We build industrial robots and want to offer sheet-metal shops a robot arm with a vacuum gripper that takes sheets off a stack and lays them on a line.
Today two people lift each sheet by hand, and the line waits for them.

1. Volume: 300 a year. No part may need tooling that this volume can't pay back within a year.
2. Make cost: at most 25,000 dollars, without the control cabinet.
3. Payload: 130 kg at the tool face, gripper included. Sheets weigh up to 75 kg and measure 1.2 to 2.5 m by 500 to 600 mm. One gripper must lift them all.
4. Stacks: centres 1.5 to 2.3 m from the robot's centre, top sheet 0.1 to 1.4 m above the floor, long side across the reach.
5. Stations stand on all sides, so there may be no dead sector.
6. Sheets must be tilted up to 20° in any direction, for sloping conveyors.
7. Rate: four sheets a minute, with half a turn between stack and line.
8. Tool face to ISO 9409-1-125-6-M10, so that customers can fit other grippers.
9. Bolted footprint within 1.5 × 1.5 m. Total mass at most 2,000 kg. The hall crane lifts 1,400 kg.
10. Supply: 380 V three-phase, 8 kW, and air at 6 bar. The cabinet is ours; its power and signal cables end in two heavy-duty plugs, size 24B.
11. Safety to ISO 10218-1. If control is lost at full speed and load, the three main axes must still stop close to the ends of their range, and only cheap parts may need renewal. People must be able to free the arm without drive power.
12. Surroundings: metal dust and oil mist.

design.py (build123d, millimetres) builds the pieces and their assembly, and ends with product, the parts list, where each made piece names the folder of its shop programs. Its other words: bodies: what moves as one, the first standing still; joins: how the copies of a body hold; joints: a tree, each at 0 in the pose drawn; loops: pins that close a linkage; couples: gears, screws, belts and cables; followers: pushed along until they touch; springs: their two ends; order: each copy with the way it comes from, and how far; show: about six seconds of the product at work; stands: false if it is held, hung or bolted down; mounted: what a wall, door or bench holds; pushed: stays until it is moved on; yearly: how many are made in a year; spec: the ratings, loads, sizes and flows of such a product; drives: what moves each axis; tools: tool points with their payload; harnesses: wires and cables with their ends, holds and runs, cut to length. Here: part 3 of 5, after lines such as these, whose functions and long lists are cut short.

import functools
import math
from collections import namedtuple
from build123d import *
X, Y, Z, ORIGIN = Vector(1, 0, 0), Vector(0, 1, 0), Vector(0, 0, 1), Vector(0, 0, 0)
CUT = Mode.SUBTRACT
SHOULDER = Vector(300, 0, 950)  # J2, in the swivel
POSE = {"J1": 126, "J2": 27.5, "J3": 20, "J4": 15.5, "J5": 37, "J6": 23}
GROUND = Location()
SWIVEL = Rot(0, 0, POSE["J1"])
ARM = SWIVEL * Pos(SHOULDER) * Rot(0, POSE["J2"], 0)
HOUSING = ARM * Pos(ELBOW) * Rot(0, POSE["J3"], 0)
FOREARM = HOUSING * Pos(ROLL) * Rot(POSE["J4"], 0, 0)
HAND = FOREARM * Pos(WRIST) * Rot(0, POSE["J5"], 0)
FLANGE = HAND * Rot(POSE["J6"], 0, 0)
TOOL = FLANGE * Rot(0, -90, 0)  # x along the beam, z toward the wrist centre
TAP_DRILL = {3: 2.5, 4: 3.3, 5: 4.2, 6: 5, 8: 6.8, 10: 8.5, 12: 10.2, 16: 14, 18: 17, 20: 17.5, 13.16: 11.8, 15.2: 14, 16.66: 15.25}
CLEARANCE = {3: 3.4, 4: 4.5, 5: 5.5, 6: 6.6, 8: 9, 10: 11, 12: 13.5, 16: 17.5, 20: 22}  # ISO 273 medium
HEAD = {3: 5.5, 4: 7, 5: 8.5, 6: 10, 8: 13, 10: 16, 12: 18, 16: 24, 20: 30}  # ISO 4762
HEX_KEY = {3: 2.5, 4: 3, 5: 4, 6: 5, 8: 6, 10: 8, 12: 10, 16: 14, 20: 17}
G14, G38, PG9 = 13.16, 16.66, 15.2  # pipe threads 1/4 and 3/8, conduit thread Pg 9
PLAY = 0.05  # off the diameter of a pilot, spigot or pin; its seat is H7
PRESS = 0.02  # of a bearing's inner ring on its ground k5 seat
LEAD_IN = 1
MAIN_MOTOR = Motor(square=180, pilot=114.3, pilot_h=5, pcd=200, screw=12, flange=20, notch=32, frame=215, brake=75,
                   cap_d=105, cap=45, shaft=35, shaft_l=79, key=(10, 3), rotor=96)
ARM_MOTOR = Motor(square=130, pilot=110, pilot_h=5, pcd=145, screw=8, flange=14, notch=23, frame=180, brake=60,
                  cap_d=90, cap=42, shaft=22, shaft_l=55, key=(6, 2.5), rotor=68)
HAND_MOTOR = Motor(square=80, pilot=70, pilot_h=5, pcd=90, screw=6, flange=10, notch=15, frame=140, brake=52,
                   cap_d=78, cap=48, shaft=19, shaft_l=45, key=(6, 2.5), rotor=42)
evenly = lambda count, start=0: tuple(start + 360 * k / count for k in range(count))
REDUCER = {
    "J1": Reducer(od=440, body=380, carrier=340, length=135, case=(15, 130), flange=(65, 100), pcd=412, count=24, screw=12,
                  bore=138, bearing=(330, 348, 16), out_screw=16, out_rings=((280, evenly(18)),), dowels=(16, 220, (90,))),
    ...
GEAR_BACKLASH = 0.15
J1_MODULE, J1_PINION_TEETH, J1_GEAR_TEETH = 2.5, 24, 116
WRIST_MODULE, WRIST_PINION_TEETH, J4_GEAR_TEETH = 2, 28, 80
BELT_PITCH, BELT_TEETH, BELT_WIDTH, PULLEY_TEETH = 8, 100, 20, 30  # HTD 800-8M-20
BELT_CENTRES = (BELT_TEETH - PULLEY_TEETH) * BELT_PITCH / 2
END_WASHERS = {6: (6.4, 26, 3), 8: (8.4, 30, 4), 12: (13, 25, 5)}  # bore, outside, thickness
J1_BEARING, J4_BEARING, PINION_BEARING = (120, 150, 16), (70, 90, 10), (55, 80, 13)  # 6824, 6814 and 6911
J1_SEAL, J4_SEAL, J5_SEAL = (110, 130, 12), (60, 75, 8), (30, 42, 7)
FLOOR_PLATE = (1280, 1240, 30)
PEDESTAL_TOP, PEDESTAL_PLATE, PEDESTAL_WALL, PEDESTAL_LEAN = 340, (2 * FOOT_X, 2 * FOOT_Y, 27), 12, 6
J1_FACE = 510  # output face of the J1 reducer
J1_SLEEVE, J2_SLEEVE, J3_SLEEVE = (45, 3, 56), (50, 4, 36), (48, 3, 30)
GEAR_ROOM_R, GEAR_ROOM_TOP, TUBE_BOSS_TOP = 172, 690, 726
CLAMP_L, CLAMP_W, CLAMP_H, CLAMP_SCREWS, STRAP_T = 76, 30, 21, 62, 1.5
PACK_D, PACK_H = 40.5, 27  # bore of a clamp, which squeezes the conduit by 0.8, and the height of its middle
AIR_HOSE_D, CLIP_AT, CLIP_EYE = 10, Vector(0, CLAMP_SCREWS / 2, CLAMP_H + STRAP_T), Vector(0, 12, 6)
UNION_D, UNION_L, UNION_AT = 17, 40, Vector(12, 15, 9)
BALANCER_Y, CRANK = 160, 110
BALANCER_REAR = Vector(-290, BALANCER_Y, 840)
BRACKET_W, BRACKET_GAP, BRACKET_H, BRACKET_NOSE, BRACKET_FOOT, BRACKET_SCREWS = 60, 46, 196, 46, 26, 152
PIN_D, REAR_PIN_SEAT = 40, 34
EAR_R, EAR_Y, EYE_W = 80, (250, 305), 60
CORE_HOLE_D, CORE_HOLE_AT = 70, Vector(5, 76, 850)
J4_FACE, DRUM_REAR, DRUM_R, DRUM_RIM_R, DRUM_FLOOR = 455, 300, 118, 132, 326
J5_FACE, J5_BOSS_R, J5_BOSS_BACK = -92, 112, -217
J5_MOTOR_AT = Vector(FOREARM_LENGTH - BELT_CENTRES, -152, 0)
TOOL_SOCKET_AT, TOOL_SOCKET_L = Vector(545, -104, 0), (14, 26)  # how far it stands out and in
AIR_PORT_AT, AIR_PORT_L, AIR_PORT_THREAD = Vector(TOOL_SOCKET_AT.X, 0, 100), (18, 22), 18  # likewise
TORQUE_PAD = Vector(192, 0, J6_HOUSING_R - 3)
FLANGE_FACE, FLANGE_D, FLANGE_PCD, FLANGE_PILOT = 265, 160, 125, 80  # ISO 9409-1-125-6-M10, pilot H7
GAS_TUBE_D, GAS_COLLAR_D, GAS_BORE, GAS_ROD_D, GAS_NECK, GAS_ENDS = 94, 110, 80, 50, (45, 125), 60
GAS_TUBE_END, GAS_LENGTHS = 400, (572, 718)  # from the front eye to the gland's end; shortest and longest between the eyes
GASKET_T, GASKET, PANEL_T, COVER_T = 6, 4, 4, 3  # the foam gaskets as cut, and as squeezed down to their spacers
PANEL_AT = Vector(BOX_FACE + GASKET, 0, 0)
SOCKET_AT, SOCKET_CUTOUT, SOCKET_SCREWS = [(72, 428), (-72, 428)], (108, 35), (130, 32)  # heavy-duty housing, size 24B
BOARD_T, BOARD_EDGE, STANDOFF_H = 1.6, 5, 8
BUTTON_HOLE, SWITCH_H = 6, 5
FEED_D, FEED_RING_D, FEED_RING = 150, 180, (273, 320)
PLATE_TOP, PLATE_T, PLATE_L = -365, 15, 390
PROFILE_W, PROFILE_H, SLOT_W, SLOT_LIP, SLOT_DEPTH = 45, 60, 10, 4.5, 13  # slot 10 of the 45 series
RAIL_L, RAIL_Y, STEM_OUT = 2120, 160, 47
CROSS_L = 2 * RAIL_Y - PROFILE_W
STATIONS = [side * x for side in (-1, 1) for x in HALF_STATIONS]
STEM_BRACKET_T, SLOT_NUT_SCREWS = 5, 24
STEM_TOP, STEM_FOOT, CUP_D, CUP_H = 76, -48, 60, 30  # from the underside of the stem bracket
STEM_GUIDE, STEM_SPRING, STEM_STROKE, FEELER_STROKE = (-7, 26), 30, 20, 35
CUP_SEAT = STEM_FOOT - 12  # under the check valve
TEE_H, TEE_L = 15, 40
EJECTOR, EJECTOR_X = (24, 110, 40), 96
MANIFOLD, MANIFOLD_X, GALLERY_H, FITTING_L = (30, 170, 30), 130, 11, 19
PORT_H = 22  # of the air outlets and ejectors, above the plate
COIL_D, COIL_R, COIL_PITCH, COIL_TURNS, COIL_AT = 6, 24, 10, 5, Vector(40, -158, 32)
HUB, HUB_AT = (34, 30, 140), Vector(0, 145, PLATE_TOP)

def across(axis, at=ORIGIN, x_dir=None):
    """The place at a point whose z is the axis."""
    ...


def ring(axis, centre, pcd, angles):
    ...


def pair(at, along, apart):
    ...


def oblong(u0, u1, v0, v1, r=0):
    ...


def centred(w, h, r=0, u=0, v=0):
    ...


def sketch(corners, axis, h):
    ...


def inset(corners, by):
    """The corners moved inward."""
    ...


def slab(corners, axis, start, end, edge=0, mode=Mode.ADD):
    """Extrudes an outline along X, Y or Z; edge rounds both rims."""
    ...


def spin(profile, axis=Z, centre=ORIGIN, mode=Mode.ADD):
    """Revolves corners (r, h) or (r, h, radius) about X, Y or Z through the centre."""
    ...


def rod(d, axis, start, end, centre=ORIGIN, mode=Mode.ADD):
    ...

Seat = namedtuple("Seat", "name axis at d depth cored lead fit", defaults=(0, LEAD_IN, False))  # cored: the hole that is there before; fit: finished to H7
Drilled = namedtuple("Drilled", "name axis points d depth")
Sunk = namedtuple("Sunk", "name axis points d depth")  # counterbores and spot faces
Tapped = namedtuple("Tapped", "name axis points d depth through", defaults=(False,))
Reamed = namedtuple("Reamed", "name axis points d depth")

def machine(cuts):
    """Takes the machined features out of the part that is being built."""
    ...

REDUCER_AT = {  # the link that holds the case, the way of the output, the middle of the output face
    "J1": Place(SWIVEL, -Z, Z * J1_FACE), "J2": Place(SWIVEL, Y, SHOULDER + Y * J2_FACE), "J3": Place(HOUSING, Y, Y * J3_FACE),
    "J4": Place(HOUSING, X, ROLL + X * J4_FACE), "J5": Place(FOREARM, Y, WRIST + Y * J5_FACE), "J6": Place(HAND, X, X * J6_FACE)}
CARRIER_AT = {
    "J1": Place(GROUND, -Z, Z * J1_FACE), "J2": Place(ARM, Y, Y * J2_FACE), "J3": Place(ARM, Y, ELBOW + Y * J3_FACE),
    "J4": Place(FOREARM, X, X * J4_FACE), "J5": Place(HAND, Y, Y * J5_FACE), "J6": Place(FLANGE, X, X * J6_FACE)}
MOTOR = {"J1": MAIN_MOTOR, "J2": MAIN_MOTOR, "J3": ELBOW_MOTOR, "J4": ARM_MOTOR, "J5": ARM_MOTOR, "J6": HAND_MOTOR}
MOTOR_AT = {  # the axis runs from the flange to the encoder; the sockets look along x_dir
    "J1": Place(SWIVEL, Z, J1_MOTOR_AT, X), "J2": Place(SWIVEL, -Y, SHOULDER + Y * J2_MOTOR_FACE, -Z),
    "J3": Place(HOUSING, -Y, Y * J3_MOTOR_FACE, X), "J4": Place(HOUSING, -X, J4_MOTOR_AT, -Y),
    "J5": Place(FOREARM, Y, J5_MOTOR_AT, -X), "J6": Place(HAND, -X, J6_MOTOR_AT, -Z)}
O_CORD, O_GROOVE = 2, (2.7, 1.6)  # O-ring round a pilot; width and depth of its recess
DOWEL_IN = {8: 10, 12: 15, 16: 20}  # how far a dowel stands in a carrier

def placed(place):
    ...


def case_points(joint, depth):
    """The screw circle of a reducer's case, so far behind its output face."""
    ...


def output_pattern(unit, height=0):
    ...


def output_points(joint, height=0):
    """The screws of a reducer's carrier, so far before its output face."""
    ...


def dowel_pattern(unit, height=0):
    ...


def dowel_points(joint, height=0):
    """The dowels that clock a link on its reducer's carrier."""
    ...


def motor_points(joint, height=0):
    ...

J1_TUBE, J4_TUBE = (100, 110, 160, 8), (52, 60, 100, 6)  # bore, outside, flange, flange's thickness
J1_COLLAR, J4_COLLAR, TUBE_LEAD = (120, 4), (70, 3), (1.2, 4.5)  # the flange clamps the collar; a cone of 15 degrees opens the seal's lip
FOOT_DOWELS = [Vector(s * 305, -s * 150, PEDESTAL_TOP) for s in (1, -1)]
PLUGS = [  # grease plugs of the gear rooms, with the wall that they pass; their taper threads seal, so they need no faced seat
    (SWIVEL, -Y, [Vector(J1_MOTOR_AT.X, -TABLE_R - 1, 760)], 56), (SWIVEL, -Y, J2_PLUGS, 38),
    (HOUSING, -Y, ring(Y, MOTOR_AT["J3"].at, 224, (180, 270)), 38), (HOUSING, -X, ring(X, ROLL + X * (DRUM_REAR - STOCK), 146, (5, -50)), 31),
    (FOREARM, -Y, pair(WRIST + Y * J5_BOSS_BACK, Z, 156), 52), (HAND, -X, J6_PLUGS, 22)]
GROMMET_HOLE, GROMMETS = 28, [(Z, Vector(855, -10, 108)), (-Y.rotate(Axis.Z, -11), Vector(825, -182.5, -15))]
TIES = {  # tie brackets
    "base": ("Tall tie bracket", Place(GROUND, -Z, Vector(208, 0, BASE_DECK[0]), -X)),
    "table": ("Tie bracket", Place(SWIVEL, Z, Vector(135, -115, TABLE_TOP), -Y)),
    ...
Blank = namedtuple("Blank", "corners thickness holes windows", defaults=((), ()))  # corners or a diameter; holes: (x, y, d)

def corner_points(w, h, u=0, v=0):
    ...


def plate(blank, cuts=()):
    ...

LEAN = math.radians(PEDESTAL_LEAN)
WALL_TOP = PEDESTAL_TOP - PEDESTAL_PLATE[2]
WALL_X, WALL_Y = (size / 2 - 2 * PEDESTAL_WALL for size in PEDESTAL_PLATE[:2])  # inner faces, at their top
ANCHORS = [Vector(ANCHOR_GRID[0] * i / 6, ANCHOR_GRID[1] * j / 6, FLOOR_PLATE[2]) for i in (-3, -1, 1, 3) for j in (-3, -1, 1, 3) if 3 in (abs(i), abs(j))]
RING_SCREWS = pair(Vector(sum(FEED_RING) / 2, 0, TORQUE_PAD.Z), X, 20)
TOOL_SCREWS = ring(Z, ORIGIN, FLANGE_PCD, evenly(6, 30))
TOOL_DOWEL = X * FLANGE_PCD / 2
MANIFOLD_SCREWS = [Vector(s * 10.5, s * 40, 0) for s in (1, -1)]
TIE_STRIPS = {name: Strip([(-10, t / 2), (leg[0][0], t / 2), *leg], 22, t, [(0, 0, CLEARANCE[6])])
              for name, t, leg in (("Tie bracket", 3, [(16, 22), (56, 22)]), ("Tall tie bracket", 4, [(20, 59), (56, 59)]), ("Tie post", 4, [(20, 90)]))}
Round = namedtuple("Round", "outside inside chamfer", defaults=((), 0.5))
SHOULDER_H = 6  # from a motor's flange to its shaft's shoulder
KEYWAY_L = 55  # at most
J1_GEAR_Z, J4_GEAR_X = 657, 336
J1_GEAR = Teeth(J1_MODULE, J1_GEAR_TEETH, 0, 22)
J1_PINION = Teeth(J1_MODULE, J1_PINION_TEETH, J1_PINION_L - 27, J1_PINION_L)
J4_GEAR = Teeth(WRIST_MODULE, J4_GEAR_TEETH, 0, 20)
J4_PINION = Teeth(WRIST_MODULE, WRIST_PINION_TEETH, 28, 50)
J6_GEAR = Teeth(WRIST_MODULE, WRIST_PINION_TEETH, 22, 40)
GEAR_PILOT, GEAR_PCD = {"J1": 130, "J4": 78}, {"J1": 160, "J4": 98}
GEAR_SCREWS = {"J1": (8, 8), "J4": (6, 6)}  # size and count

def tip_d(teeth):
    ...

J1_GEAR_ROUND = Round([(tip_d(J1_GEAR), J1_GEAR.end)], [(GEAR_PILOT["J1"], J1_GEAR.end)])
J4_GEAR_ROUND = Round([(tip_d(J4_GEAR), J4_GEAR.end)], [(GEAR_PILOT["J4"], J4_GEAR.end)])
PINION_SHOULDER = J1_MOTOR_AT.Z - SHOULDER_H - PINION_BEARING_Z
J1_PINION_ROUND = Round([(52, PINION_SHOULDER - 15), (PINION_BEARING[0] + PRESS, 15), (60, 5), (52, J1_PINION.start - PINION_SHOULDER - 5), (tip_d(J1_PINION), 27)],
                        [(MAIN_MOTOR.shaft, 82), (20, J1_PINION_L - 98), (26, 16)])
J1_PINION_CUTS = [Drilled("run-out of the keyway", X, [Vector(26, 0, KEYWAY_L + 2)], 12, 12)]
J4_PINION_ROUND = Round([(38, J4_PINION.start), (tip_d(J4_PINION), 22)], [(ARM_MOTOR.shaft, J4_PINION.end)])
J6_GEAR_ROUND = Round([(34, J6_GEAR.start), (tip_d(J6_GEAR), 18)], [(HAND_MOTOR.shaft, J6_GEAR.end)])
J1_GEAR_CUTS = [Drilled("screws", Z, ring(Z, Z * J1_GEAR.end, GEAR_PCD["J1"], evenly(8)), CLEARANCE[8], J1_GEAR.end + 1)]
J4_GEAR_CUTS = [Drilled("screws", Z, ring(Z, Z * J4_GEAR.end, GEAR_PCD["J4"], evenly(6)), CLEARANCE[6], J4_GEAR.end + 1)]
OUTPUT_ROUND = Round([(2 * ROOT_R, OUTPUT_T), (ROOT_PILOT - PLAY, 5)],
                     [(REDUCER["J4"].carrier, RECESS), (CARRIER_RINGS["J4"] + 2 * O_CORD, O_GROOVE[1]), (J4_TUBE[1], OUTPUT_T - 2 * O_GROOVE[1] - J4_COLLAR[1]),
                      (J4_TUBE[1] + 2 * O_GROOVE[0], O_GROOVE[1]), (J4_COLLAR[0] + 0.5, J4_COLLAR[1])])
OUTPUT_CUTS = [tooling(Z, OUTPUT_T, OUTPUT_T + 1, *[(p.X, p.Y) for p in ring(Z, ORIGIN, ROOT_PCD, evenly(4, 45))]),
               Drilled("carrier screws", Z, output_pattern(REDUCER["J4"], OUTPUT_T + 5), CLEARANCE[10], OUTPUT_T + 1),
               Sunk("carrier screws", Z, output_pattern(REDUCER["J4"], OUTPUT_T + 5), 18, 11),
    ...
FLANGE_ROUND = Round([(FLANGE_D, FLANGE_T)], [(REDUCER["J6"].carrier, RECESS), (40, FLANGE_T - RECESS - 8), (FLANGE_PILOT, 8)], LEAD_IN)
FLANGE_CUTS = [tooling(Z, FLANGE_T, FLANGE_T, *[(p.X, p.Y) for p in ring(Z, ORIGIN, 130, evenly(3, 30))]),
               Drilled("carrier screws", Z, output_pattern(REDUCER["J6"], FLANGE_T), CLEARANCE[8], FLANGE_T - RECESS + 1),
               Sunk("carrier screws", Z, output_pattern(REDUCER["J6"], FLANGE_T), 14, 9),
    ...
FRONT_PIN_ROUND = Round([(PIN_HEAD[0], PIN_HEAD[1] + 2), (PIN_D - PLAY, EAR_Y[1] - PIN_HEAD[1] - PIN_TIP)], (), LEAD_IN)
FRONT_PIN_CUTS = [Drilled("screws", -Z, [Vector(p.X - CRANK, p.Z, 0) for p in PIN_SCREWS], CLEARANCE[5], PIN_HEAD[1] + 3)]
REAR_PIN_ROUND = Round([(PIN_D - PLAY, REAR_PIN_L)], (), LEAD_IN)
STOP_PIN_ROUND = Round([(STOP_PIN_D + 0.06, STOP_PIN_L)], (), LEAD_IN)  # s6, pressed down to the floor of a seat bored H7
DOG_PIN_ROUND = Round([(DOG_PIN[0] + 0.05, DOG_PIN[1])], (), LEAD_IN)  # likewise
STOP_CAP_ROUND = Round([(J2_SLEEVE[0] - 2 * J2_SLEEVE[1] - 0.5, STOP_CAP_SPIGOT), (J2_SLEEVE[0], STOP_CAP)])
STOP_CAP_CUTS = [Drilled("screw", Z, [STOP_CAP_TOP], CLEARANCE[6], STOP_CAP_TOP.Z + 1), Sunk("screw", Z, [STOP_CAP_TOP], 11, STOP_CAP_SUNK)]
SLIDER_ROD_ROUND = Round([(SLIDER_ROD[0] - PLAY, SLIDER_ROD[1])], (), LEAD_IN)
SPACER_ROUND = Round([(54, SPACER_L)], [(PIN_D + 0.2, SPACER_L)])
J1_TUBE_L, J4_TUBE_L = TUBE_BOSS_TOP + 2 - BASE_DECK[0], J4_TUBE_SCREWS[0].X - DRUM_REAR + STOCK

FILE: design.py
def contour(steps, chamfer, inside=False):
    """Points (r, z) along the steps of a turned piece."""
    way, points, z = -1 if inside else 1, [], 0
    for k, (d, length) in enumerate(steps):
        stands_out = lambda j: not 0 <= j < len(steps) or way * (d - steps[j][0]) > 0
        points += [(d / 2 - way * chamfer, z), (d / 2, z + chamfer)] if stands_out(k - 1) else [(d / 2, z)]
        z += length
        points += [(d / 2, z - chamfer), (d / 2 - way * chamfer, z)] if stands_out(k + 1) else [(d / 2, z)]
    return points


def gear_outline(teeth):
    """Involute teeth of 20 degrees, the first on +x."""
    pitch_r, pressure = teeth.module * teeth.count / 2, math.radians(20)
    base_r, root_r, tip_r = pitch_r * math.cos(pressure), pitch_r - 1.25 * teeth.module, pitch_r + 1.1 * teeth.module
    involute = lambda r: math.tan(math.acos(base_r / r)) - math.acos(base_r / r)
    half = lambda r: (math.pi * teeth.module / 2 - GEAR_BACKLASH) / 2 / pitch_r + involute(pitch_r) - involute(max(r, base_r))
    at = lambda r, k, side: Vector(r, 0, teeth.start).rotate(Axis.Z, 360 * k / teeth.count + side * math.degrees(half(r)))
    low = max(base_r, root_r)
    radii, edges = [low + (tip_r - low) * f for f in (0, 0.15, 0.4, 0.7, 1)], []
    for k in range(teeth.count):
        edges += [Edge.make_spline([at(r, k, side) for r in radii]) for side in (-1, 1)]
        edges += [Edge.make_line(at(tip_r, k, -1), at(tip_r, k, 1)), Edge.make_line(at(root_r, k, 1), at(root_r, k + 1, -1))]
        edges += [Edge.make_line(at(root_r, k, side), at(low, k, side)) for side in (-1, 1) if low > root_r]
    return Wire(edges)


def keyway_reach(motor):
    return motor.shaft / 2 + motor.key[1] + 0.3  # DIN 6885


def turned(shape, cuts=(), teeth=None, motor=None):
    outside = contour(shape.outside, shape.chamfer)
    length = outside[-1][1]
    with BuildPart() as part:
        spin(outside + (contour(shape.inside, shape.chamfer, True) or [(0, 0), (0, length)])[::-1])
        if teeth:
            gaps = Face(Wire.make_circle(tip_d(teeth), Plane.XY.offset(teeth.start)), [gear_outline(teeth)])
            extrude(gaps, amount=teeth.end - teeth.start, dir=Z, mode=CUT)
        if motor:
            slab(oblong(0, keyway_reach(motor), -motor.key[0] / 2, motor.key[0] / 2), Z, 0, min(length, KEYWAY_L), mode=CUT)
        machine(cuts)
    return part.part


def make_j1_centre_gear():
    return turned(J1_GEAR_ROUND, J1_GEAR_CUTS, J1_GEAR)


def make_j4_centre_gear():
    return turned(J4_GEAR_ROUND, J4_GEAR_CUTS, J4_GEAR)


def make_j1_pinion():
    return turned(J1_PINION_ROUND, J1_PINION_CUTS, J1_PINION, MAIN_MOTOR)


def make_j4_pinion():
    return turned(J4_PINION_ROUND, teeth=J4_PINION, motor=ARM_MOTOR)


def make_j6_gear():
    return turned(J6_GEAR_ROUND, teeth=J6_GEAR, motor=HAND_MOTOR)


def make_j4_output_flange():
    return turned(OUTPUT_ROUND, OUTPUT_CUTS)


def make_tool_flange():
    return turned(FLANGE_ROUND, FLANGE_CUTS)


def make_front_pin():
    return turned(FRONT_PIN_ROUND, FRONT_PIN_CUTS)


def make_rear_pin():
    return turned(REAR_PIN_ROUND)


def make_stop_pin():
    return turned(STOP_PIN_ROUND)


def make_dog_pin():
    return turned(DOG_PIN_ROUND)


def make_stop_cap():
    return turned(STOP_CAP_ROUND, STOP_CAP_CUTS)


def make_slider_rod():
    return turned(SLIDER_ROD_ROUND)


def make_eye_spacer():
    return turned(SPACER_ROUND)


def tube_contour(size, collar, length, stock=0):
    """Points (r, z) outside a cable tube, from its collar to the cone that leads it into the seal."""
    r = (size[1] - PLAY) / 2
    return [(collar[0] / 2, 0), (collar[0] / 2, collar[1]), (r + stock, collar[1]), (r + stock, length - TUBE_LEAD[1] * (1 + stock / TUBE_LEAD[0])), (r - TUBE_LEAD[0], length)]


def seal_tube(size, collar, length):
    with BuildPart() as part:
        spin([*tube_contour(size, collar, length), (size[0] / 2, length), (size[0] / 2, 0)])
    return part.part


def make_j1_cable_tube():
    return seal_tube(J1_TUBE, J1_COLLAR, J1_TUBE_L)


def make_j4_cable_tube():
    return seal_tube(J4_TUBE, J4_COLLAR, J4_TUBE_L)


# ================================================================ sawn and milled pieces
RAIL_CUTS = [Drilled("key holes for the central bolts", Y, [Vector(x, PROFILE_W / 2, 0) for x in STATIONS], 12, PROFILE_W + 1)]
CROSS_CUTS = [Tapped("end screw", X * s, [X * s * CROSS_L / 2], 12, 30) for s in (1, -1)]
MANIFOLD_PORTS = [(Y, Vector(0, MANIFOLD[1] / 2, GALLERY_H), 86), (Z, Vector(0, -62, MANIFOLD[2]), 18),  # to the three rows, and from the ejector
                  (-Y, Vector(0, -MANIFOLD[1] / 2, GALLERY_H), 86), (Z, Vector(0, 62, MANIFOLD[2]), 18)]
MANIFOLD_CUTS = [*[Tapped("port", axis, [at], G14, 10, depth) for axis, at, depth in MANIFOLD_PORTS],
                 Drilled("screws", Z, [p + Z * MANIFOLD[2] for p in MANIFOLD_SCREWS], CLEARANCE[4], MANIFOLD[2] + 1)]
CLAMP_CUTS = [Seat("harness seat", X, Vector(CLAMP_W / 2, 0, PACK_H), PACK_D, CLAMP_W + 0.5, 0, 0),
              Drilled("screws", -Z, pair(ORIGIN, Y, CLAMP_SCREWS), CLEARANCE[6], CLAMP_H + 1)]


def profile_section():
    """Outline and voids of the slotted profile."""
    half_slot = [(0, SLOT_W / 2), (SLOT_LIP, SLOT_W / 2), (SLOT_LIP, 10), (9.5, 10), (SLOT_DEPTH, 6)]
    slot = [(deep, -wide) for deep, wide in half_slot] + half_slot[::-1]
    corners = []
    for k, (out, along) in enumerate([(PROFILE_W / 2, PROFILE_H / 2), (PROFILE_H / 2, PROFILE_W / 2)] * 2):
        side = [(out, 1.5 - along), *[(out - deep, wide) for deep, wide in slot], (out, along - 1.5)]
        corners += [tuple(round(c, 3) for c in Vector(*p).rotate(Axis.Z, 90 * k))[:2] for p in side]
    void = [(20.5, 12), (20.5, 28), (12, 28), (12, 19.5), (7, 15), (1, 15), (1, 9), (8, 9), (11, 12)]
    return corners, [[(sy * y, sz * z) for y, z in void] for sy in (1, -1) for sz in (1, -1)]


def profile_bar(length, cuts):
    corners, voids = profile_section()
    with BuildPart() as part:
        with BuildSketch(Plane.YZ):
            add(sketch(corners, Z, 0))
            for void in voids:
                add(sketch(void, Z, 0), mode=CUT)
            Circle(TAP_DRILL[12] / 2, mode=CUT)
        extrude(amount=length / 2, both=True)
        machine(cuts)
    return part.part


def make_rail():
    return profile_bar(RAIL_L, RAIL_CUTS)


def make_cross_member():
    return profile_bar(CROSS_L, CROSS_CUTS)


def crush_sleeve(d, wall, length):
    return make_ring(d - 2 * wall, d, length)


def make_j1_crush_sleeve():
    return crush_sleeve(*J1_SLEEVE)


def make_j2_crush_sleeve():
    return crush_sleeve(*J2_SLEEVE)


def make_j3_crush_sleeve():
    return crush_sleeve(*J3_SLEEVE)


def make_vacuum_manifold():
    return plate(Blank(centred(*MANIFOLD[:2]), MANIFOLD[2]), MANIFOLD_CUTS)


def make_clamp_saddle():
    return plate(Blank(centred(CLAMP_W, CLAMP_L), CLAMP_H), CLAMP_CUTS)


# ================================================================ bought servo motors: flange on z = 0, shaft toward -z
POWER_PLUG, SIGNAL_PLUG = (23, 27, 56), (17, 21, 48)  # thread, diameter, length


def motor_sockets(motor):
    """Plug size and mouth of the power and encoder sockets."""
    apart = min(motor.square / 6, 25)
    plugs = (POWER_PLUG if motor.square > 100 else SIGNAL_PLUG, SIGNAL_PLUG)
    return [(plug, Vector(motor.square / 2 + 17, s * apart, motor.frame + motor.brake - 50)) for plug, s in zip(plugs, (1, -1))]


def motor_section(motor):
    h, n = motor.square / 2, motor.square / 2 - motor.notch
    quarter = [(h, n, 4), (n + 3, n - 1, 2), (n - 1, n + 3, 2), (n, h, 4)]
    return [(*tuple(Vector(x, y).rotate(Axis.Z, 90 * k))[:2], r) for k in range(4) for x, y, r in quarter]


def motor_bearing(motor):
    return motor.shaft + 6, motor.rotor - 4, motor.flange - 4


def make_motor_stator(motor):
    journal, seat, width = motor_bearing(motor)
    with BuildPart() as part:
        slab(centred(motor.square, motor.square, motor.notch / 2), Z, 0, motor.flange)
        slab(motor_section(motor), Z, motor.flange, motor.frame - 2)
        slab(inset(motor_section(motor), 1), Z, motor.frame - 2, motor.frame)
        rod(motor.pilot - PLAY, Z, -motor.pilot_h, 0)
        spin([(0, -motor.pilot_h), (journal / 2 + 0.5, -motor.pilot_h), (journal / 2 + 0.5, 2), (seat / 2, 2), (seat / 2, 2 + width),
              (motor.rotor / 2 + 1, 2 + width), (motor.rotor / 2 + 1, motor.frame), (0, motor.frame)], mode=CUT)
        with Locations(Z * motor.flange), PolarLocations(motor.pcd / 2, 4, 45):
            Hole(CLEARANCE[motor.screw] / 2, motor.flange)
    return part.part


def make_motor_rotor(motor):
    journal, _, width = motor_bearing(motor)
    back = motor.frame + motor.brake
    with BuildPart() as part:
        rod(motor.shaft - 0.02, Z, -motor.shaft_l, -SHOULDER_H)
        rod(journal - PLAY, Z, -SHOULDER_H, back - 6)
        rod(motor.rotor, Z, width + 14, motor.frame - 12)
        rod(journal + 4, Z, width + 2.1, motor.frame - 0.1)
        rod(motor.rotor + 8, Z, back - 20, back - 14)  # brake disc
        rod(9, Z, back - 6, back + 22)
        rod(40, Z, back + 20, back + 22)  # code disc
        slab(oblong(0, motor.shaft / 2 + motor.key[1], 0.01 - motor.key[0] / 2, motor.key[0] / 2 - 0.01), Z, 3 - min(motor.shaft_l, KEYWAY_L + SHOULDER_H), -SHOULDER_H - 4)
        rod(motor.screw, Z, -motor.shaft_l, 2.5 * motor.screw - motor.shaft_l, mode=CUT)
    return part.part


def make_motor_brake(motor):
    journal, seat, width = motor_bearing(motor)
    back = motor.frame + motor.brake
    with BuildPart() as part:
        slab(motor_section(motor), Z, motor.frame, back)
        for at in ring(Z, ORIGIN, motor.square - 16, evenly(4, 45)) * (motor.square > motor.cap_d + 30):
            rod(HEAD[5], Z, back, back + 5, at)  # heads of the tie screws
        rod(journal + 1, Z, motor.frame, back, mode=CUT)
        rod(seat, Z, motor.frame, motor.frame + width, mode=CUT)
        rod(motor.rotor + 10, Z, back - 20.3, back - 13.7, mode=CUT)
    return part.part


def make_motor_encoder(motor):
    back, r = motor.frame + motor.brake, motor.cap_d / 2
    top = back + motor.cap
    with BuildPart() as part:
        spin([(0, back), (r + 1, back), (r + 1, back + 6), (r, back + 6), (r - 1, top, 6), (0, top)])
        rod(24, Z, top, top + 1)  # plug over the code disc's screw
        for at in ring(Z, ORIGIN, motor.cap_d - 24, evenly(4, 45)):
            rod(HEAD[4], Z, top, top + 3, at)
        rod(motor.cap_d - 10, Z, back, top - 5, mode=CUT)
    return part.part


def make_motor_sockets(motor):
    sockets = motor_sockets(motor)
    knee = sockets[0][1].Z + 30
    with BuildPart() as part:
        slab(centred(2 * sockets[0][1].Y + 22, 28, 3, 0, knee), X, motor.square / 2, motor.square / 2 + 3)
        for (thread, _, _), mouth in sockets:
            spin([(0, mouth.Z), (thread / 2, mouth.Z), (thread / 2, knee + 12, 7), (0, knee + 12)], Z, Vector(mouth.X, mouth.Y))
            rod(thread - 3, X, motor.square / 2 + 1, mouth.X, Vector(0, mouth.Y, knee))
    return part.part


def make_plug(size):
    thread, d, length = size
    with BuildPart() as part:
        spin([(thread / 2, -10), (d / 2, -10), (d / 2, 8), (d / 2 - 2, 9), (d / 2 - 2, length - 24), (d / 2 - 1, length - 23),
              (d / 2 - 1, length - 14), (d / 2 - 4, length - 10), (0, length - 10), (0, 0), (thread / 2, 0)])
    return part.part


def make_ring(bore, outside, width):
    with BuildPart() as part:
        with BuildSketch():
            Circle(outside / 2)
            Circle(bore / 2, mode=CUT)
        extrude(amount=width)
    return part.part


# ================================================================ bought cycloidal reducers: output face on z = 0, input toward -z
def main_bearing(unit):
    """Bore, outside and width of the two main bearings, and the z of each."""
    return unit.bearing, (-unit.case[0] - 6 - unit.bearing[2], 6 - min(unit.case[1], unit.length))


def case_pattern(unit, depth):
    return ring(Z, -Z * depth, unit.pcd, evenly(unit.count, 180 / unit.count))


def make_reducer_case(joint):
    unit = REDUCER[joint]
    (_, outside, width), heights = main_bearing(unit)
    with BuildPart() as part:
        rod(unit.body - PLAY, Z, -unit.case[1], -unit.case[0])
        spin(oblong(unit.carrier / 2 - 4, unit.od / 2, -unit.flange[1], -unit.flange[0], 1))
        rod(unit.carrier + 0.2, Z, -unit.case[1], 0, mode=CUT)
        for z in heights:
            rod(outside, Z, z, z + width, mode=CUT)
        hole = unit.screw if joint == "J2" else CLEARANCE[unit.screw]
        machine([Drilled("case screws", Z, case_pattern(unit, unit.flange[0]), hole, unit.flange[1] - unit.flange[0])])
    return part.part


def input_profile(joint):
    """Half section of a reducer's input: the sun sleeve of a hollow unit, or its input shaft."""
    unit = REDUCER[joint]
    if joint in GEAR_PILOT:
        gear, bearing, end, inside = {"J1": (J1_GEAR_Z - J1_FACE, J1_BEARING, GEAR_ROOM_TOP - J1_FACE, J1_TUBE[1] + 3),
                                      "J4": (J4_FACE - J4_GEAR_X - J4_GEAR.end, J4_BEARING, J4_FACE - DRUM_FLOOR, J4_TUBE[1] + 3)}[joint]
        steps = [(unit.bore + 10, unit.length - 40, unit.length - 22), (unit.bore - 0.1, unit.length - 22, gear - 10), (GEAR_PCD[joint] + 18, gear - 10, gear),
                 (GEAR_PILOT[joint] - PLAY, gear, end), (bearing[0] + PRESS, end, end + bearing[2])]
    elif joint in ("J2", "J3"):
        inside, steps = 0, [(48, 22, 42), (40, 42, 74), (unit.bore - 0.1, 74, {"J2": 164, "J3": 154}[joint])]
    else:
        shoulder, end = {"J5": (92, 115), "J6": (87, 126)}[joint]
        inside, steps = 0, [(38, 12, 26), (J5_SEAL[0], 26, shoulder), (MOTOR[joint].shaft - 0.02, shoulder, end)]
    return inside, steps


def make_reducer_carrier(joint):
    unit, (inside, steps) = REDUCER[joint], input_profile(joint)
    (bore, outside, width), heights = main_bearing(unit)
    with BuildPart() as part:
        rod(unit.carrier - PLAY, Z, -unit.length, 0)
        chamfer(part.edges().filter_by(GeomType.CIRCLE), LEAD_IN)
        for z in heights:
            spin(oblong(bore / 2 - PLAY / 2, outside / 2, z - PLAY, z + width + PLAY), mode=CUT)
        for d, start, end in steps:
            if start < unit.length:
                rod(d + 0.1, Z, -end - 0.1, 0.1 - start, mode=CUT)
        if inside:
            rod(unit.bore, Z, -unit.length, 0, mode=CUT)
        if joint == "J2":
            spin(oblong(unit.carrier / 2 - 9, unit.carrier, -unit.length, -unit.case[1] + 3), mode=CUT)
            rear = output_pattern(unit, -unit.length)
            machine([Drilled("output screws", -Z, rear, CLEARANCE[unit.out_screw], unit.length), Sunk("output screws", -Z, rear, 26, 45)])
        else:
            machine([Drilled("output screws", Z, output_pattern(unit), unit.out_screw, 2 * unit.out_screw)])
        machine([Reamed("dowels", Z, dowel_pattern(unit), unit.dowels[0], DOWEL_IN[unit.dowels[0]] + 1)])
    return part.part


def make_reducer_input(joint):
    (inside, steps), motor = input_profile(joint), MOTOR[joint]
    (_, shoulder, end), half_key = steps[-1], motor.key[0] / 2
    with BuildPart() as part:
        spin([(inside / 2, -steps[0][1]), *[(d / 2, -z) for d, *span in steps for z in span], (inside / 2, -end)])
        if inside:
            chamfer(part.edges().group_by(Axis.Z)[0].sort_by(SortBy.RADIUS)[-1], LEAD_IN)
            screw, count = GEAR_SCREWS[joint]
            machine([Drilled("gear screws", -Z, ring(Z, -Z * steps[2][2], GEAR_PCD[joint], evenly(count)), screw, 10)])
        elif joint in ("J2", "J3"):
            rod(motor.shaft, Z, -end, 74 - end, mode=CUT)
            slab(oblong(0, keyway_reach(motor), -half_key, half_key), Z, -end, 74 - end, mode=CUT)
        else:
            slab(oblong(0, motor.shaft / 2 + motor.key[1], 0.01 - half_key, half_key - 0.01), Z, 3 - end, -shoulder - 4)
            rod(motor.screw, Z, -end, 2.5 * motor.screw - end, mode=CUT)
    return part.part


# ================================================================ other bought parts
PULLEY_R, PULLEY_HUB_R, PULLEY_W, PULLEY_RECESS = PULLEY_TEETH * BELT_PITCH / 2 / math.pi, 22, 25, 12
PULLEY_FACE = J5_MOTOR_AT.Y - ARM_MOTOR.shaft_l - 1  # under the end washers, just past both shafts
MOTOR_PULLEY_L, REDUCER_PULLEY_L = J5_MOTOR_AT.Y - SHOULDER_H - PULLEY_FACE, J5_FACE - input_profile("J5")[1][-1][1] - PULLEY_FACE
BALANCER_FRONT = (Pos(SHOULDER) * Rot(0, POSE["J2"], 0) * Pos(CRANK, BALANCER_Y, 0)).position
BALANCER_WAY, BALANCER_L = (BALANCER_FRONT - BALANCER_REAR).normalized(), (BALANCER_FRONT - BALANCER_REAR).length
FEED_INLETS = [Vector(-108, y, -FEED_RING[0]) for y in (-13, 13)]  # air and signals, on the fixed ring
FEED_OUTLETS = [across(X.rotate(Axis.Z, a), Vector(FEED_D / 2 + 6, 0, PLATE_TOP + PORT_H).rotate(Axis.Z, a), Z) for a in (-72, 108, 55)]  # air twice, and signals


def hexagon(across_flats, start, end, mode=Mode.ADD):
    slab([tuple(p)[:2] for p in ring(Z, ORIGIN, across_flats / math.cos(math.pi / 6), evenly(6))], Z, start, end, mode=mode)


def make_pulley(seat_l, flanged):
    end = seat_l + PULLEY_RECESS
    with BuildPart() as part:
        with BuildSketch(Plane.XY.offset(end - PULLEY_W)):
            Circle(PULLEY_R - 0.7)
            with PolarLocations(PULLEY_R - 1.7, PULLEY_TEETH):
                Circle(2.6, mode=CUT)
        extrude(amount=PULLEY_W)
        for z in (end - PULLEY_W, end - 1.5) if flanged else ():
            rod(2 * PULLEY_R + 6, Z, z, z + 1.5)
        rod(2 * PULLEY_HUB_R, Z, 0, end - PULLEY_W)
        rod(ARM_MOTOR.shaft, Z, 0, seat_l, mode=CUT)
        rod(END_WASHERS[ARM_MOTOR.screw][1] + 2, Z, seat_l, end, mode=CUT)
        slab(oblong(0, keyway_reach(ARM_MOTOR), -ARM_MOTOR.key[0] / 2, ARM_MOTOR.key[0] / 2), Z, 0, seat_l, mode=CUT)
    return part.part


def make_belt():  # its teeth are left off
    with BuildPart() as part:
        with BuildSketch(), Locations((BELT_CENTRES / 2, 0)):
            SlotCenterToCenter(BELT_CENTRES, 2 * PULLEY_R + 3.2)
            SlotCenterToCenter(BELT_CENTRES, 2 * PULLEY_R - 1.3, mode=CUT)
        extrude(amount=BELT_WIDTH / 2, both=True)
    return part.part


def make_balancer_cylinder():
    with BuildPart() as part:
        spin([(0, -46), (GAS_COLLAR_D / 2, -46, 5), (GAS_COLLAR_D / 2, -88, 3), (GAS_TUBE_D / 2, -88), (GAS_TUBE_D / 2, 34 - GAS_TUBE_END, 3),
              (40, 34 - GAS_TUBE_END), (40, -GAS_TUBE_END, 3), (0, -GAS_TUBE_END)], X)
        slab([(-50, -40), (40, -40, 39), (40, 40, 39), (-50, 40)], Y, -EYE_W / 2, EYE_W / 2)
        rod(PIN_D, Y, -EYE_W, EYE_W, mode=CUT)
        rod(GAS_BORE, X, GAS_ENDS - GAS_TUBE_END, -GAS_ENDS, mode=CUT)
        rod(GAS_ROD_D + PLAY, X, -GAS_TUBE_END, GAS_ENDS - GAS_TUBE_END, mode=CUT)
    return part.part


def make_balancer_rod():
    piston, half = GAS_LENGTHS[1] - GAS_TUBE_END + GAS_ENDS, BRACKET_GAP / 2 - 0.3
    with BuildPart() as part:
        slab([(50, -26), (50, 26), (20, 38, 20), (-38, 38, 37), (-38, -38, 37), (20, -38, 20)], Y, -half, half)
        spin([(0, 45), (GAS_NECK[0] / 2, 45), (GAS_NECK[0] / 2, GAS_NECK[1]), (GAS_ROD_D / 2, GAS_NECK[1] + 15), (GAS_ROD_D / 2, piston), (0, piston)], X)
        rod(GAS_BORE - PLAY, X, piston, piston + 20)
        for port in ring(X, ORIGIN, (GAS_BORE + GAS_ROD_D) / 2, evenly(6)):
            rod(6, X, piston, piston + 20, port, CUT)
        rod(16, X, piston, GAS_LENGTHS[0] - GAS_ENDS)  # ends the stroke
        rod(PIN_D, Y, -EYE_W, EYE_W, mode=CUT)
    return part.part


def make_screw(d, length):  # ISO 4762
    with BuildPart() as part:
        spin([(0, -length), (d / 2 - 0.5, -length), (d / 2, 0.5 - length), (d / 2, 0), (HEAD[d] / 2, 0), (HEAD[d] / 2, 0.9 * d), (HEAD[d] / 2 - 0.1 * d, d), (0, d)])
        hexagon(HEX_KEY[d], 0.45 * d, d, CUT)
    return part.part


def make_set_screw():  # ISO 4026 M6x10
    with BuildPart() as part:
        spin([(0, -10), (2.2, -10), (3, -9.2), (3, 0), (0, 0)])
        hexagon(3, -3.9, 0, CUT)
    return part.part


def make_central_bolt():  # its head lies in a profile's slot 10, behind the lips
    with BuildPart() as part:
        spin([(0, -30), (5, -30), (6, -29), (6, -6), (4.9, -5), (4.9, 0), (9.7, 0), (9.7, 2.5), (5, 6), (0, 6)])
        hexagon(7, 1.5, 6, CUT)
    return part.part


def make_nut(d, across_flats, height):
    with BuildPart() as part:
        hexagon(across_flats, 0, height)
        Hole(d / 2)
    return part.part


def make_dowel(d, length):
    return turned(Round([(d, length)], (), 1))


def make_diamond_dowel(d, length):
    """Its head is relieved along x, toward the centre of its joint, and bears on two lands"""
    head, shank, middle, land = (d - PLAY) / 2, (d + PRESS) / 2, length / 2, d / 7
    with BuildPart() as part:
        spin([(0, 0), (head - LEAD_IN, 0), (head, LEAD_IN), (head, middle), (shank, middle), (shank, length - LEAD_IN), (shank - LEAD_IN, length), (0, length)])
        for side in (1, -1):
            slab([(side * x, y) for x, y in ((land / 2, d / 2), (d / 3, 0), (land / 2, -d / 2), (d, -d / 2), (d, d / 2))], Z, 0, middle, mode=CUT)
    return part.part


def make_anchor():  # without the 170 mm that are bonded into the floor
    with BuildPart() as part:
        rod(20, Z, -FLOOR_PLATE[2], 55)
        rod(44, Z, 0, 4)
        hexagon(30, 4, 22)
    return part.part


def make_o_ring(bore, cord=O_CORD):
    with BuildPart() as part:
        Torus((bore + cord) / 2, cord / 2)
    return part.part


def make_lip_seal(shaft, outside, width):
    r, rim = (shaft - PLAY) / 2, outside / 2 + 0.2
    with BuildPart() as part:
        spin([(r + 1, 0), (rim, 0), (rim, width), (rim - 1.5, width), (rim - 1.5, 1.5), (r + 2.5, 1.5), (r + 2, width - 1), (r, width - 1), (r, width - 2.5)])
    return part.part


def make_bearing_ring(size, inner):
    bore, outside, width = size
    pitch = (bore + outside) / 4
    ball = (outside - bore) / 10
    race = lambda gap: [(pitch + gap, width), (pitch + gap, width / 2 + ball + gap), (pitch + ball + 2 * gap, width / 2), (pitch + gap, width / 2 - ball - gap), (pitch + gap, 0)]
    with BuildPart() as part:
        spin([(bore / 2, 0), (bore / 2, width), *race(0)] if inner else [(outside / 2, 0), (outside / 2, width), *race(0.03)])
    return part.part


def make_taper_plug(d, key):  # DIN 906; its 1 in 16 taper is left off
    with BuildPart() as part:
        rod(d, Z, -9, 1)
        hexagon(key, -4, 1, CUT)
    return part.part


def make_collar_plug():  # DIN 908 G1/4
    with BuildPart() as part:
        rod(G14, Z, -10, 0)
        rod(18, Z, 0, 3)
        hexagon(6, -4, 3, CUT)
    return part.part


def make_core_plug():
    r = CORE_HOLE_D / 2 + 0.2
    with BuildPart() as part:
        spin([(0, 0), (r - 2, 0), (r - 2, -10), (r, -10), (r, 0), (r + 5, 0), (r + 4, 2), (0, 2)])
    return part.part


def make_edge_bush(size):
    r, rim = size[0] / 2 + 0.35, size[1] / 2
    with BuildPart() as part:
        spin([(r - 1.5, -10), (r, -10), (r, 0), (rim, 0), (rim, 3), (r - 1.5, 3, 2.5)])
    return part.part


def make_grommet():
    r = GROMMET_HOLE / 2 + 0.3
    with BuildPart() as part:
        spin([(r - 2, -12, 1.5), (r, -12), (r, 0), (r + 3, 0), (r + 3, 2), (r - 2, 2, 1.5)])
    return part.part

def make_button_cap():
    """A rubber key: its sleeve seals in the plate, and its thin crown lets a finger push the stem onto the switch."""
    with BuildPart() as part:
        rod(BUTTON_HOLE + 0.5, Z, -PANEL_T, 0)
        rod(10, Z, 0, 1.5)
        rod(BUTTON_HOLE - 1.4, Z, -PANEL_T, 1, mode=CUT)
        rod(2.6, Z, SWITCH_H + 0.2 - STANDOFF_H - PANEL_T, 3)
    return part.part


def make_base_socket():
    w, h = SOCKET_CUTOUT
    with BuildPart() as part:
        slab(centred(SOCKET_SCREWS[0] + 10, h + 8, 3), Z, 0, 4)
        slab(centred(w + 6, h + 8, 4), Z, 4, 28)
        slab(centred(w - 2, h - 1, 2), Z, 14, 28, mode=CUT)
        slab(centred(w - 2, h - 1, 2), Z, -14, 0)
        machine([Drilled("screws", Z, [p + Z * 4 for p in corner_points(*SOCKET_SCREWS)], CLEARANCE[4], 4)])
    return part.part


def make_tool_socket():  # M12, A-coded
    outside, inside = TOOL_SOCKET_L
    with BuildPart() as part:
        rod(12, Z, -inside, outside)
        rod(PG9, Z, -9, 0)
        hexagon(18, 0, 5)
    return part.part


def make_air_port():
    outside, inside = AIR_PORT_L
    with BuildPart() as part:
        rod(AIR_PORT_THREAD, Z, 3 - inside, outside - 3)
        rod(AIR_HOSE_D + 5, Z, -inside, outside)
        hexagon(21, 0, 5)
        rod(AIR_HOSE_D - 2, Z, -inside, outside, mode=CUT)
    return part.part


def make_standoff():
    with BuildPart() as part:
        hexagon(5.5, 0, STANDOFF_H)
        rod(3, Z, -PANEL_T, 0)
        rod(3, Z, 2, STANDOFF_H, mode=CUT)
    return part.part


def make_feed_rotor():
    with BuildPart() as part:
        rod(FEED_D, Z, PLATE_TOP, -FLANGE_FACE)
        rod(FLANGE_PILOT - PLAY, Z, -FLANGE_FACE, 6 - FLANGE_FACE)
        spin(oblong(FEED_D / 2 - 4, FEED_D, -FEED_RING[1] - 0.1, 0.1 - FEED_RING[0]), mode=CUT)
        with Locations(*FEED_OUTLETS):
            Cylinder(8, 10, align=(Align.CENTER, Align.CENTER, Align.MAX))
        with Locations(*FEED_OUTLETS[:2]):
            Hole(COIL_D / 2, 10)
        machine([Drilled("screws", -Z, [p + Z * PLATE_TOP for p in TOOL_SCREWS], CLEARANCE[10], -PLATE_TOP - FLANGE_FACE),
                 Reamed("dowel", Z, [TOOL_DOWEL - Z * FLANGE_FACE], 10, 12), Reamed("plate dowels", -Z, pair(Z * PLATE_TOP, X, FLANGE_PCD), 10, 12)])
    return part.part


def make_feed_ring():
    top, bottom = (-z for z in FEED_RING)
    with BuildPart() as part:
        spin(oblong(FEED_D / 2 - 4 + PLAY, FEED_RING_D / 2, bottom, top, 1))
        slab(oblong(FEED_RING_D / 2 - 8, TORQUE_PAD.Z, -16, 16), Z, bottom, top)
        slab(oblong(FEED_INLETS[0].X - 13, 10 - FEED_RING_D / 2, -27, 27, 5), Z, bottom, top)
        machine([Drilled("torque arm screws", X, [Vector(p.Z, 0, -p.X) for p in RING_SCREWS], 5, 12)])
    return part.part


def make_slot_nut():
    with BuildPart() as part:
        slab([(-4.8, 3.5), (-4.8, 0), (-8, 0), (-8, -5), (-5, -7.5), (5, -7.5), (8, -5), (8, 0), (4.8, 0), (4.8, 3.5)], X, -21, 21)
        with Locations(*pair(ORIGIN, X, SLOT_NUT_SCREWS)):
            Hole(4)
    return part.part


def make_stem_guide():
    with BuildPart() as part:
        rod(16, Z, *STEM_GUIDE)
        hexagon(22, STEM_GUIDE[0], 0)
        Hole(5)
    return part.part


def make_cup_stem():  # the plunger of a level compensator; the stem nut passes over its head
    seat = STEM_GUIDE[0] - STEM_SPRING
    with BuildPart() as part:
        rod(10 - PLAY, Z, seat, STEM_GUIDE[1])
        rod(12, Z, seat, STEM_GUIDE[0] - STEM_STROKE)
        rod(12, Z, STEM_GUIDE[1], STEM_TOP - 14)
        hexagon(12, STEM_TOP - 14, STEM_TOP)
        hexagon(19, STEM_FOOT, seat)
        spin([(0, STEM_FOOT), (G14 / 2, STEM_FOOT), (G14 / 2, STEM_FOOT + 9), (2.5, STEM_FOOT + 9), (2.5, STEM_TOP - 9), (5, STEM_TOP - 9),
              (5, STEM_TOP), (0, STEM_TOP)], mode=CUT)
    return part.part


def make_stem_spring():  # its coils are drawn as rings
    pitch = STEM_SPRING / 6
    with BuildPart() as part:
        spin([(6.5, 0), *[p for k in range(6) for p in ((7.5, pitch * k), (8.5, pitch * (k + 0.5)))], (7.5, STEM_SPRING), (6.5, STEM_SPRING)])
    return part.part


def make_check_valve():  # the rush of air through an uncovered cup shuts it; its ball is left out
    with BuildPart() as part:
        rod(G14, Z, 0, 8)
        hexagon(17, CUP_SEAT - STEM_FOOT, 0)
        rod(G14, Z, CUP_SEAT - STEM_FOOT, CUP_SEAT - STEM_FOOT + 10, mode=CUT)
        Hole(2.5)
    return part.part


def make_cup_holder():
    with BuildPart() as part:
        rod(G14, Z, -16, 9)
        rod(20, Z, -16, -13)
        hexagon(19, -6, 0)
        Hole(2.5)
    return part.part


def make_suction_cup():
    lip = -6 - CUP_H
    with BuildPart() as part:
        spin([(G14 / 2, -6), (19, -6, 3), (21, -22, 6), (CUP_D / 2, lip + 2), (CUP_D / 2, lip), (CUP_D / 2 - 2, lip), (16, -24), (4, -22),
              (4, -16), (10, -16), (10, -13), (G14 / 2, -13)])
    return part.part


def make_stem_fitting(through):
    end = TEE_L / 2 if through else 8
    with BuildPart() as part:
        rod(10, Z, -7, TEE_H)
        hexagon(13, 0, 5)
        rod(14, X, -TEE_L / 2, end, Z * TEE_H)
        rod(5, Z, -7, TEE_H, mode=CUT)
        rod(6, X, -TEE_L / 2, end if through else 4, Z * TEE_H, CUT)
    return part.part


def make_hose_fitting():
    with BuildPart() as part:
        rod(G14, Z, -8, 0)
        hexagon(17, 0, 6)
        rod(14, Z, 6, FITTING_L)
        Hole(3)
    return part.part


def make_sheet_sensor():
    with BuildPart() as part:
        rod(16, Z, -40, 30)
        hexagon(22, -7, 0)
        rod(10, Z, -40, -20, mode=CUT)
        rod(12, Z, -20, FEELER_STROKE - 15, mode=CUT)
    return part.part


def make_sheet_feeler():
    with BuildPart() as part:
        rod(10 - PLAY, Z, CUP_SEAT - CUP_H - 10, -20)
        rod(12 - PLAY, Z, -20, -15)
    return part.part


def make_ejector():
    w, length, h = EJECTOR
    with BuildPart() as part:
        slab(centred(w, length + 26, 3), Z, 0, 5)
        slab(centred(w, length, 3), Z, 5, h - 12)
        slab(centred(w - 4, 64, 2, 0, -18), Z, h - 12, h)  # valves and vacuum switch
        machine([Drilled("screws", Z, pair(Z * 5, Y, length + 14), CLEARANCE[4], 5), Drilled("air inlet", -Y, [Vector(0, -length / 2, PORT_H)], COIL_D, 10)])
    return part.part


def make_spiral_hose():
    outlet, inlet = Pos(-Z * PLATE_TOP) * FEED_OUTLETS[0], across(-Y, Vector(EJECTOR_X, -EJECTOR[1] / 2, PORT_H))
    first, last = (Edge.make_line(*[(port * Pos(Z * z)).position for z in ends]) for port, ends in ((outlet, (-9, 5)), (inlet, (5, -9))))
    coil = [COIL_AT + Vector(COIL_PITCH * a / 360, 0, -COIL_R).rotate(Axis.X, -a) for a in range(0, 360 * COIL_TURNS + 181, 45)]
    with BuildPart() as part:
        with BuildSketch(Plane(first @ 0, z_dir=first % 0)):
            Circle(COIL_D / 2)
        sweep(path=Wire([first, Edge.make_spline([first @ 1, *coil, last @ 0], [first % 1, last % 0]), last]))
    return part.part


def make_hose_clip():  # DIN 3016
    with BuildPart() as part:
        slab(oblong(-6, 6, -5, CLIP_EYE.Y, 2), Z, 0, 1)
        rod(AIR_HOSE_D + 1.8, X, -6, 6, CLIP_EYE)
        rod(AIR_HOSE_D - 0.1, X, -6, 6, CLIP_EYE, CUT)
        rod(CLEARANCE[6], Z, 0, 1, mode=CUT)
    return part.part


def make_hose_union():
    with BuildPart() as part:
        slab(oblong(-6, 6, -5, UNION_AT.Y, 2), Z, 0, 1)
        slab(oblong(-6, 6, UNION_AT.Y - 6, UNION_AT.Y + 6), Z, 0, UNION_AT.Z)
        spin(oblong(0, UNION_D / 2, -UNION_L / 2, UNION_L / 2), X, UNION_AT)
        rod(AIR_HOSE_D - 2, X, -UNION_L / 2, UNION_L / 2, UNION_AT, CUT)
        rod(CLEARANCE[6], Z, 0, 1, mode=CUT)
    return part.part


def make_signal_hub():
    w, depth, h = HUB
    with BuildPart() as part:
        slab(centred(w + 28, depth, 3), Z, 0, 5)
        slab(centred(w, depth, 6), Z, 5, h)
        machine([Drilled("screws", Z, pair(Z * 5, X, w + 16), CLEARANCE[4], 5)])
    return part.part


# ================================================================ the copies, in the order of assembly
PLACES, BODIES, JOINS = {}, {}, []
LINKS = {"ground": GROUND, "swivel": SWIVEL, "lower arm": ARM, "elbow": HOUSING, "forearm": FOREARM, "wrist": HAND, "tool": FLANGE}
MOTOR_NAME = {"J1": "Main motor", "J2": "Main motor", "J3": "Elbow motor", "J4": "Arm motor", "J5": "Arm motor", "J6": "Hand motor"}
UNTURNED_TOOL = HAND * Rot(0, -90, 0)
# All screws are of class 12.9 and go in with thread locker; those in or on aluminium, in forearm and gripper, are tightened as class 8.8
PAINTED = "Painted screw"  # its head is touched up in the arm's colour
PANEL = across(X, PANEL_AT)
ON_PLATE = TOOL * Pos(Z * PLATE_TOP)


def point(frame, *local):
    return [round(v, 3) for v in (frame * Pos(*local)).position]


def direction(frame, *local):
    return [round(v, 6) for v in ((frame * Pos(*local)).position - frame.position).normalized()]


def body_of(link):
    return next(name for name, frame in LINKS.items() if frame is link)


def fit(piece, body, *places, join=None):
    """Enters copies of a piece in a body, and gives their names; join: the copy that they are joined to, and how."""
    known = PLACES.setdefault(piece, [])
    names = [f"{piece}-{len(known) + k + 1}" for k in range(len(places))]
    known += places
    BODIES.setdefault(body, []).extend(names)
    JOINS.extend([name, *join] for name in names if join)
    return names


def put(names, frame=None, way=Z, travel=100):
    return {"put": names, "from": direction(frame, way), "travel": travel} if frame else {"put": names}


def mount(piece, body, *places, travel=40, join=None):
    """The step that brings copies in along their own z."""
    return put(fit(piece, body, *places, join=join), places[0], Z, travel)


def screws(d, length, body, frame, axis, points, lift=0, kind="Screw"):
    return mount(f"{kind} M{d}x{length}", body, *[frame * across(axis, p + axis * lift) for p in points], travel=length + 2)


def group(name, steps, frame, way, travel):
    return [{"group": name, "steps": steps}, put(["@" + name], frame, way, travel)]


def o_ring(bore, link, axis, at):
    return mount(f"O ring {bore:.0f}", body_of(link), link * across(axis, at - axis * O_GROOVE[1] / 2), travel=20)


def plugs(link):
    return [mount("Screw plug", body_of(link), *[link * across(axis, p) for p in points], travel=15) for on, axis, points, _ in PLUGS if on is link]


def tie_brackets(link):
    steps = []
    for name, (piece, tie) in TIES.items():
        if tie.link is link:
            steps += [mount(piece, body_of(link), placed(tie), travel=15), screws(6, 12, body_of(link), link, tie.axis, [tie.at], TIE_STRIPS[piece].thickness)]
            NAMED["tie", name] = steps[-2]["put"][0]
    return steps


def singly(step):
    return [{**step, "put": [name]} for name in step["put"]]


NAMED = {}  # copies that joints, drives and harnesses refer to
MESH = {"J1": Rot(0, 0, 94 + 180 / J1_PINION_TEETH), "J2": Rot(0, 0, 90), "J4": Rot(0, 0, 180 / WRIST_PINION_TEETH), "J6": Rot(0, 0, 180 / WRIST_PINION_TEETH)}


def rotor_place(joint):
    return placed(MOTOR_AT[joint]) * MESH.get(joint, GROUND)


def input_place(joint):
    return placed(REDUCER_AT[joint]) * Rot(0, 0, 86 * (joint == "J1"))


def motor_unit(joint):
    name, motor, place, body = MOTOR_NAME[joint], MOTOR[joint], placed(MOTOR_AT[joint]), body_of(MOTOR_AT[joint].link)
    names = [fit(f"{name} {part}", body, place)[0] for part in ("stator", "brake", "encoder", "sockets")]
    names += fit(f"{name} rotor", f"{joint} rotor", rotor_place(joint)) + fit(f"{name} bearing", body, place * Pos(Z * 2), place * Pos(Z * motor.frame))
    NAMED.update({("stator", joint): names[0], ("sockets", joint): names[3], ("rotor", joint): names[4]})
    return names


def motor_screws(joint, length):
    link, axis, _, _ = MOTOR_AT[joint]
    return screws(MOTOR[joint].screw, length, body_of(link), link, axis, motor_points(joint, MOTOR[joint].flange))


def motor_plugs(joint):  # they come with the harness, but are put here with their motor
    steps = []
    for use, (size, mouth) in zip(("power", "encoder"), motor_sockets(MOTOR[joint])):
        place = placed(MOTOR_AT[joint]) * across(-Z, mouth)
        path = [[round(v * length, 3) for v in direction(place, way)] for way, length in ((Z, 12), (X, 34), (-Z if joint == "J5" else X, 200))]
        steps.append({"put": fit(f"Plug M{size[0]}", body_of(MOTOR_AT[joint].link), place), "path": path})
        NAMED[use, joint] = (steps[-1]["put"][0], size, place)
    return steps


def pinion(piece, body, place, face, screw, length):
    """A keyed pinion or pulley, drawn onto its shaft's shoulder by a washer and screw."""
    washer = END_WASHERS[screw][2]
    return [mount(piece, body, place, travel=90), mount(f"End washer M{screw}", body, place * Pos(Z * face)),
            screws(screw, length, body, place, Z, [Z * (face + washer)])]


def pressed_bearing(name, bodies, place, shaft, travel):
    """A ball bearing that is pressed onto its shaft on the bench; its outer ring slides into the seat afterwards."""
    return put(fit(f"{name} outer ring", bodies[0], place) + fit(f"{name} inner ring", bodies[1], place, join=(shaft, "press")), place, -Z, travel)


def motor_steps(joint, length, gear=None, travel=100):
    link, axis, at, _ = MOTOR_AT[joint]
    steps = [o_ring(MOTOR[joint].pilot, link, axis, at)]
    if gear:
        shoulder = rotor_place(joint) * across(-Z, -Z * SHOULDER_H)
        fitting = pinion(gear[0], f"{joint} rotor", shoulder, *gear[1:])
        if joint == "J1":
            bearing = pressed_bearing("Pinion bearing", ("swivel", "J1 rotor"), shoulder * Pos(Z * (PINION_SHOULDER - PINION_BEARING[2])), "J1 pinion-1", PINION_SHOULDER + 5)
            fitting[:1] = group("J1 pinion", [put(fitting[0]["put"]), bearing], shoulder, Z, 90)
        steps += group(f"{joint} motor", [put(motor_unit(joint)), *fitting], link, axis, travel)
    else:
        steps.append(put(motor_unit(joint), link, axis, travel))
    return [*steps, motor_screws(joint, length), *motor_plugs(joint)]


def reducer_unit(joint):
    place, body = placed(REDUCER_AT[joint]), body_of(REDUCER_AT[joint].link)
    return [*fit(f"{joint} reducer case", body, place), *fit(f"{joint} reducer carrier", body_of(CARRIER_AT[joint].link), placed(CARRIER_AT[joint])),
            *fit(f"{joint} reducer input", f"{joint} rotor" if joint in ("J2", "J3") else f"{joint} input", input_place(joint)),
            *fit(f"{joint} main bearing", body, *[place * Pos(Z * z) for z in main_bearing(REDUCER[joint])[1]])]


def case_o_ring(joint):
    link, axis, at, _ = REDUCER_AT[joint]
    return o_ring(REDUCER[joint].body, link, axis, at - axis * REDUCER[joint].flange[1])


def case_screws(joint, length):
    unit, (link, axis, _, _) = REDUCER[joint], REDUCER_AT[joint]
    return screws(unit.screw, length, body_of(link), link, axis, case_points(joint, unit.flange[0]), kind=PAINTED if joint in ("J3", "J5") else "Screw")


def output_screws(joint, length, grip):
    link, axis, _, _ = CARRIER_AT[joint]
    return screws(REDUCER[joint].out_screw, length, body_of(link), link, axis, output_points(joint, grip), kind=PAINTED if joint == "J3" else "Screw")


def output_dowels(joint, length, host, way):
    """They are pressed into the link; way is 1 if they come from its side of the carrier's face, and -1 from the other."""
    (link, axis, centre, _), d = CARRIER_AT[joint], REDUCER[joint].dowels[0]
    places = [link * across(axis, p - axis * DOWEL_IN[d], p - centre) for p in dowel_points(joint)]
    return put(fit(f"Diamond dowel {d}x{length}", body_of(link), *places, join=(host, "press")), link, axis * way, length + 25)


def diamond_dowel(d, length, body, frame, axis, at, toward, host):
    """It is pressed into the host up to its head; toward is the way to what centres the joint."""
    return put(fit(f"Diamond dowel {d}x{length}", body, frame * across(-axis, at + axis * length / 2, toward), join=(host, "press")), frame, axis, length)


def hollow_drive(joint, casting_name, seal, gear_cuts, screw, case_length):
    """Seal, bearing, centre gear and hollow reducer of J1 or J4."""
    place, body, steps = input_place(joint), body_of(REDUCER_AT[joint].link), input_profile(joint)[1]
    end, on_flange = place * Pos(-Z * steps[-1][2]), place * across(-Z, -Z * steps[2][2])
    bearing = pressed_bearing(f"{joint} sleeve bearing", (body, f"{joint} input"), end, f"{joint} reducer input-1", 25)
    return [mount(f"{joint} tube seal", body, end * Pos(-Z * (1 + seal[2])), travel=130, join=(casting_name, "press")), case_o_ring(joint),
            *group(f"{joint} reducer", [put(reducer_unit(joint)), mount(f"{joint} centre gear", f"{joint} input", on_flange, travel=60),
                                        screws(*screw, f"{joint} input", on_flange, Z, gear_cuts[0].points), bearing], place, Z, 120),
            case_screws(joint, case_length)]


def cable_tube(joint, body, place, size, length, travel):
    tube, flange = fit(f"{joint} cable tube", body, place), fit(f"{joint} tube flange", body, place * Pos(-Z * size[3]))
    return [put(tube, place, -Z, travel), put(flange, place, -Z, 20),
            *[mount(f"{joint} edge bush", body, place * end, travel=15, join=(*host, "press")) for end, host in ((across(-Z, -Z * size[3]), flange), (Pos(Z * length), tube))]]


def pedestal():
    walls = [Rot(0, 0, a) * Pos(0, -reach, WALL_TOP - PEDESTAL_WALL * math.sin(LEAN)) * Rot(90 - PEDESTAL_LEAN, 0, 0)
             for a, reach in ((0, WALL_Y), (180, WALL_Y), (90, WALL_X), (270, WALL_X))]
    floor = fit("Floor plate", "ground", GROUND)
    short = fit("Short wall", "ground", *walls[2:], join=(floor[0], "weld"))
    long = fit("Long wall", "ground", *walls[:2], join=(floor[0], "weld"))
    JOINS.extend([[a, b, "weld"] for a in long for b in short] + [[wall, "Pedestal top-1", "weld"] for wall in long + short])  # MAG fillets
    return [put(floor), put(short, GROUND), *[put([name], place) for name, place in zip(long, walls)],
            mount("Pedestal top", "ground", Pos(Z * WALL_TOP)), mount("Anchor", "ground", *map(Pos, ANCHORS)),
            mount("Dowel 16x40", "ground", Pos(FOOT_DOWELS[0] - Z * 20), join=("Pedestal top-1", "press")),
            diamond_dowel(16, 40, "ground", GROUND, Z, FOOT_DOWELS[1], FOOT_DOWELS[0] - FOOT_DOWELS[1], "Pedestal top-1")]
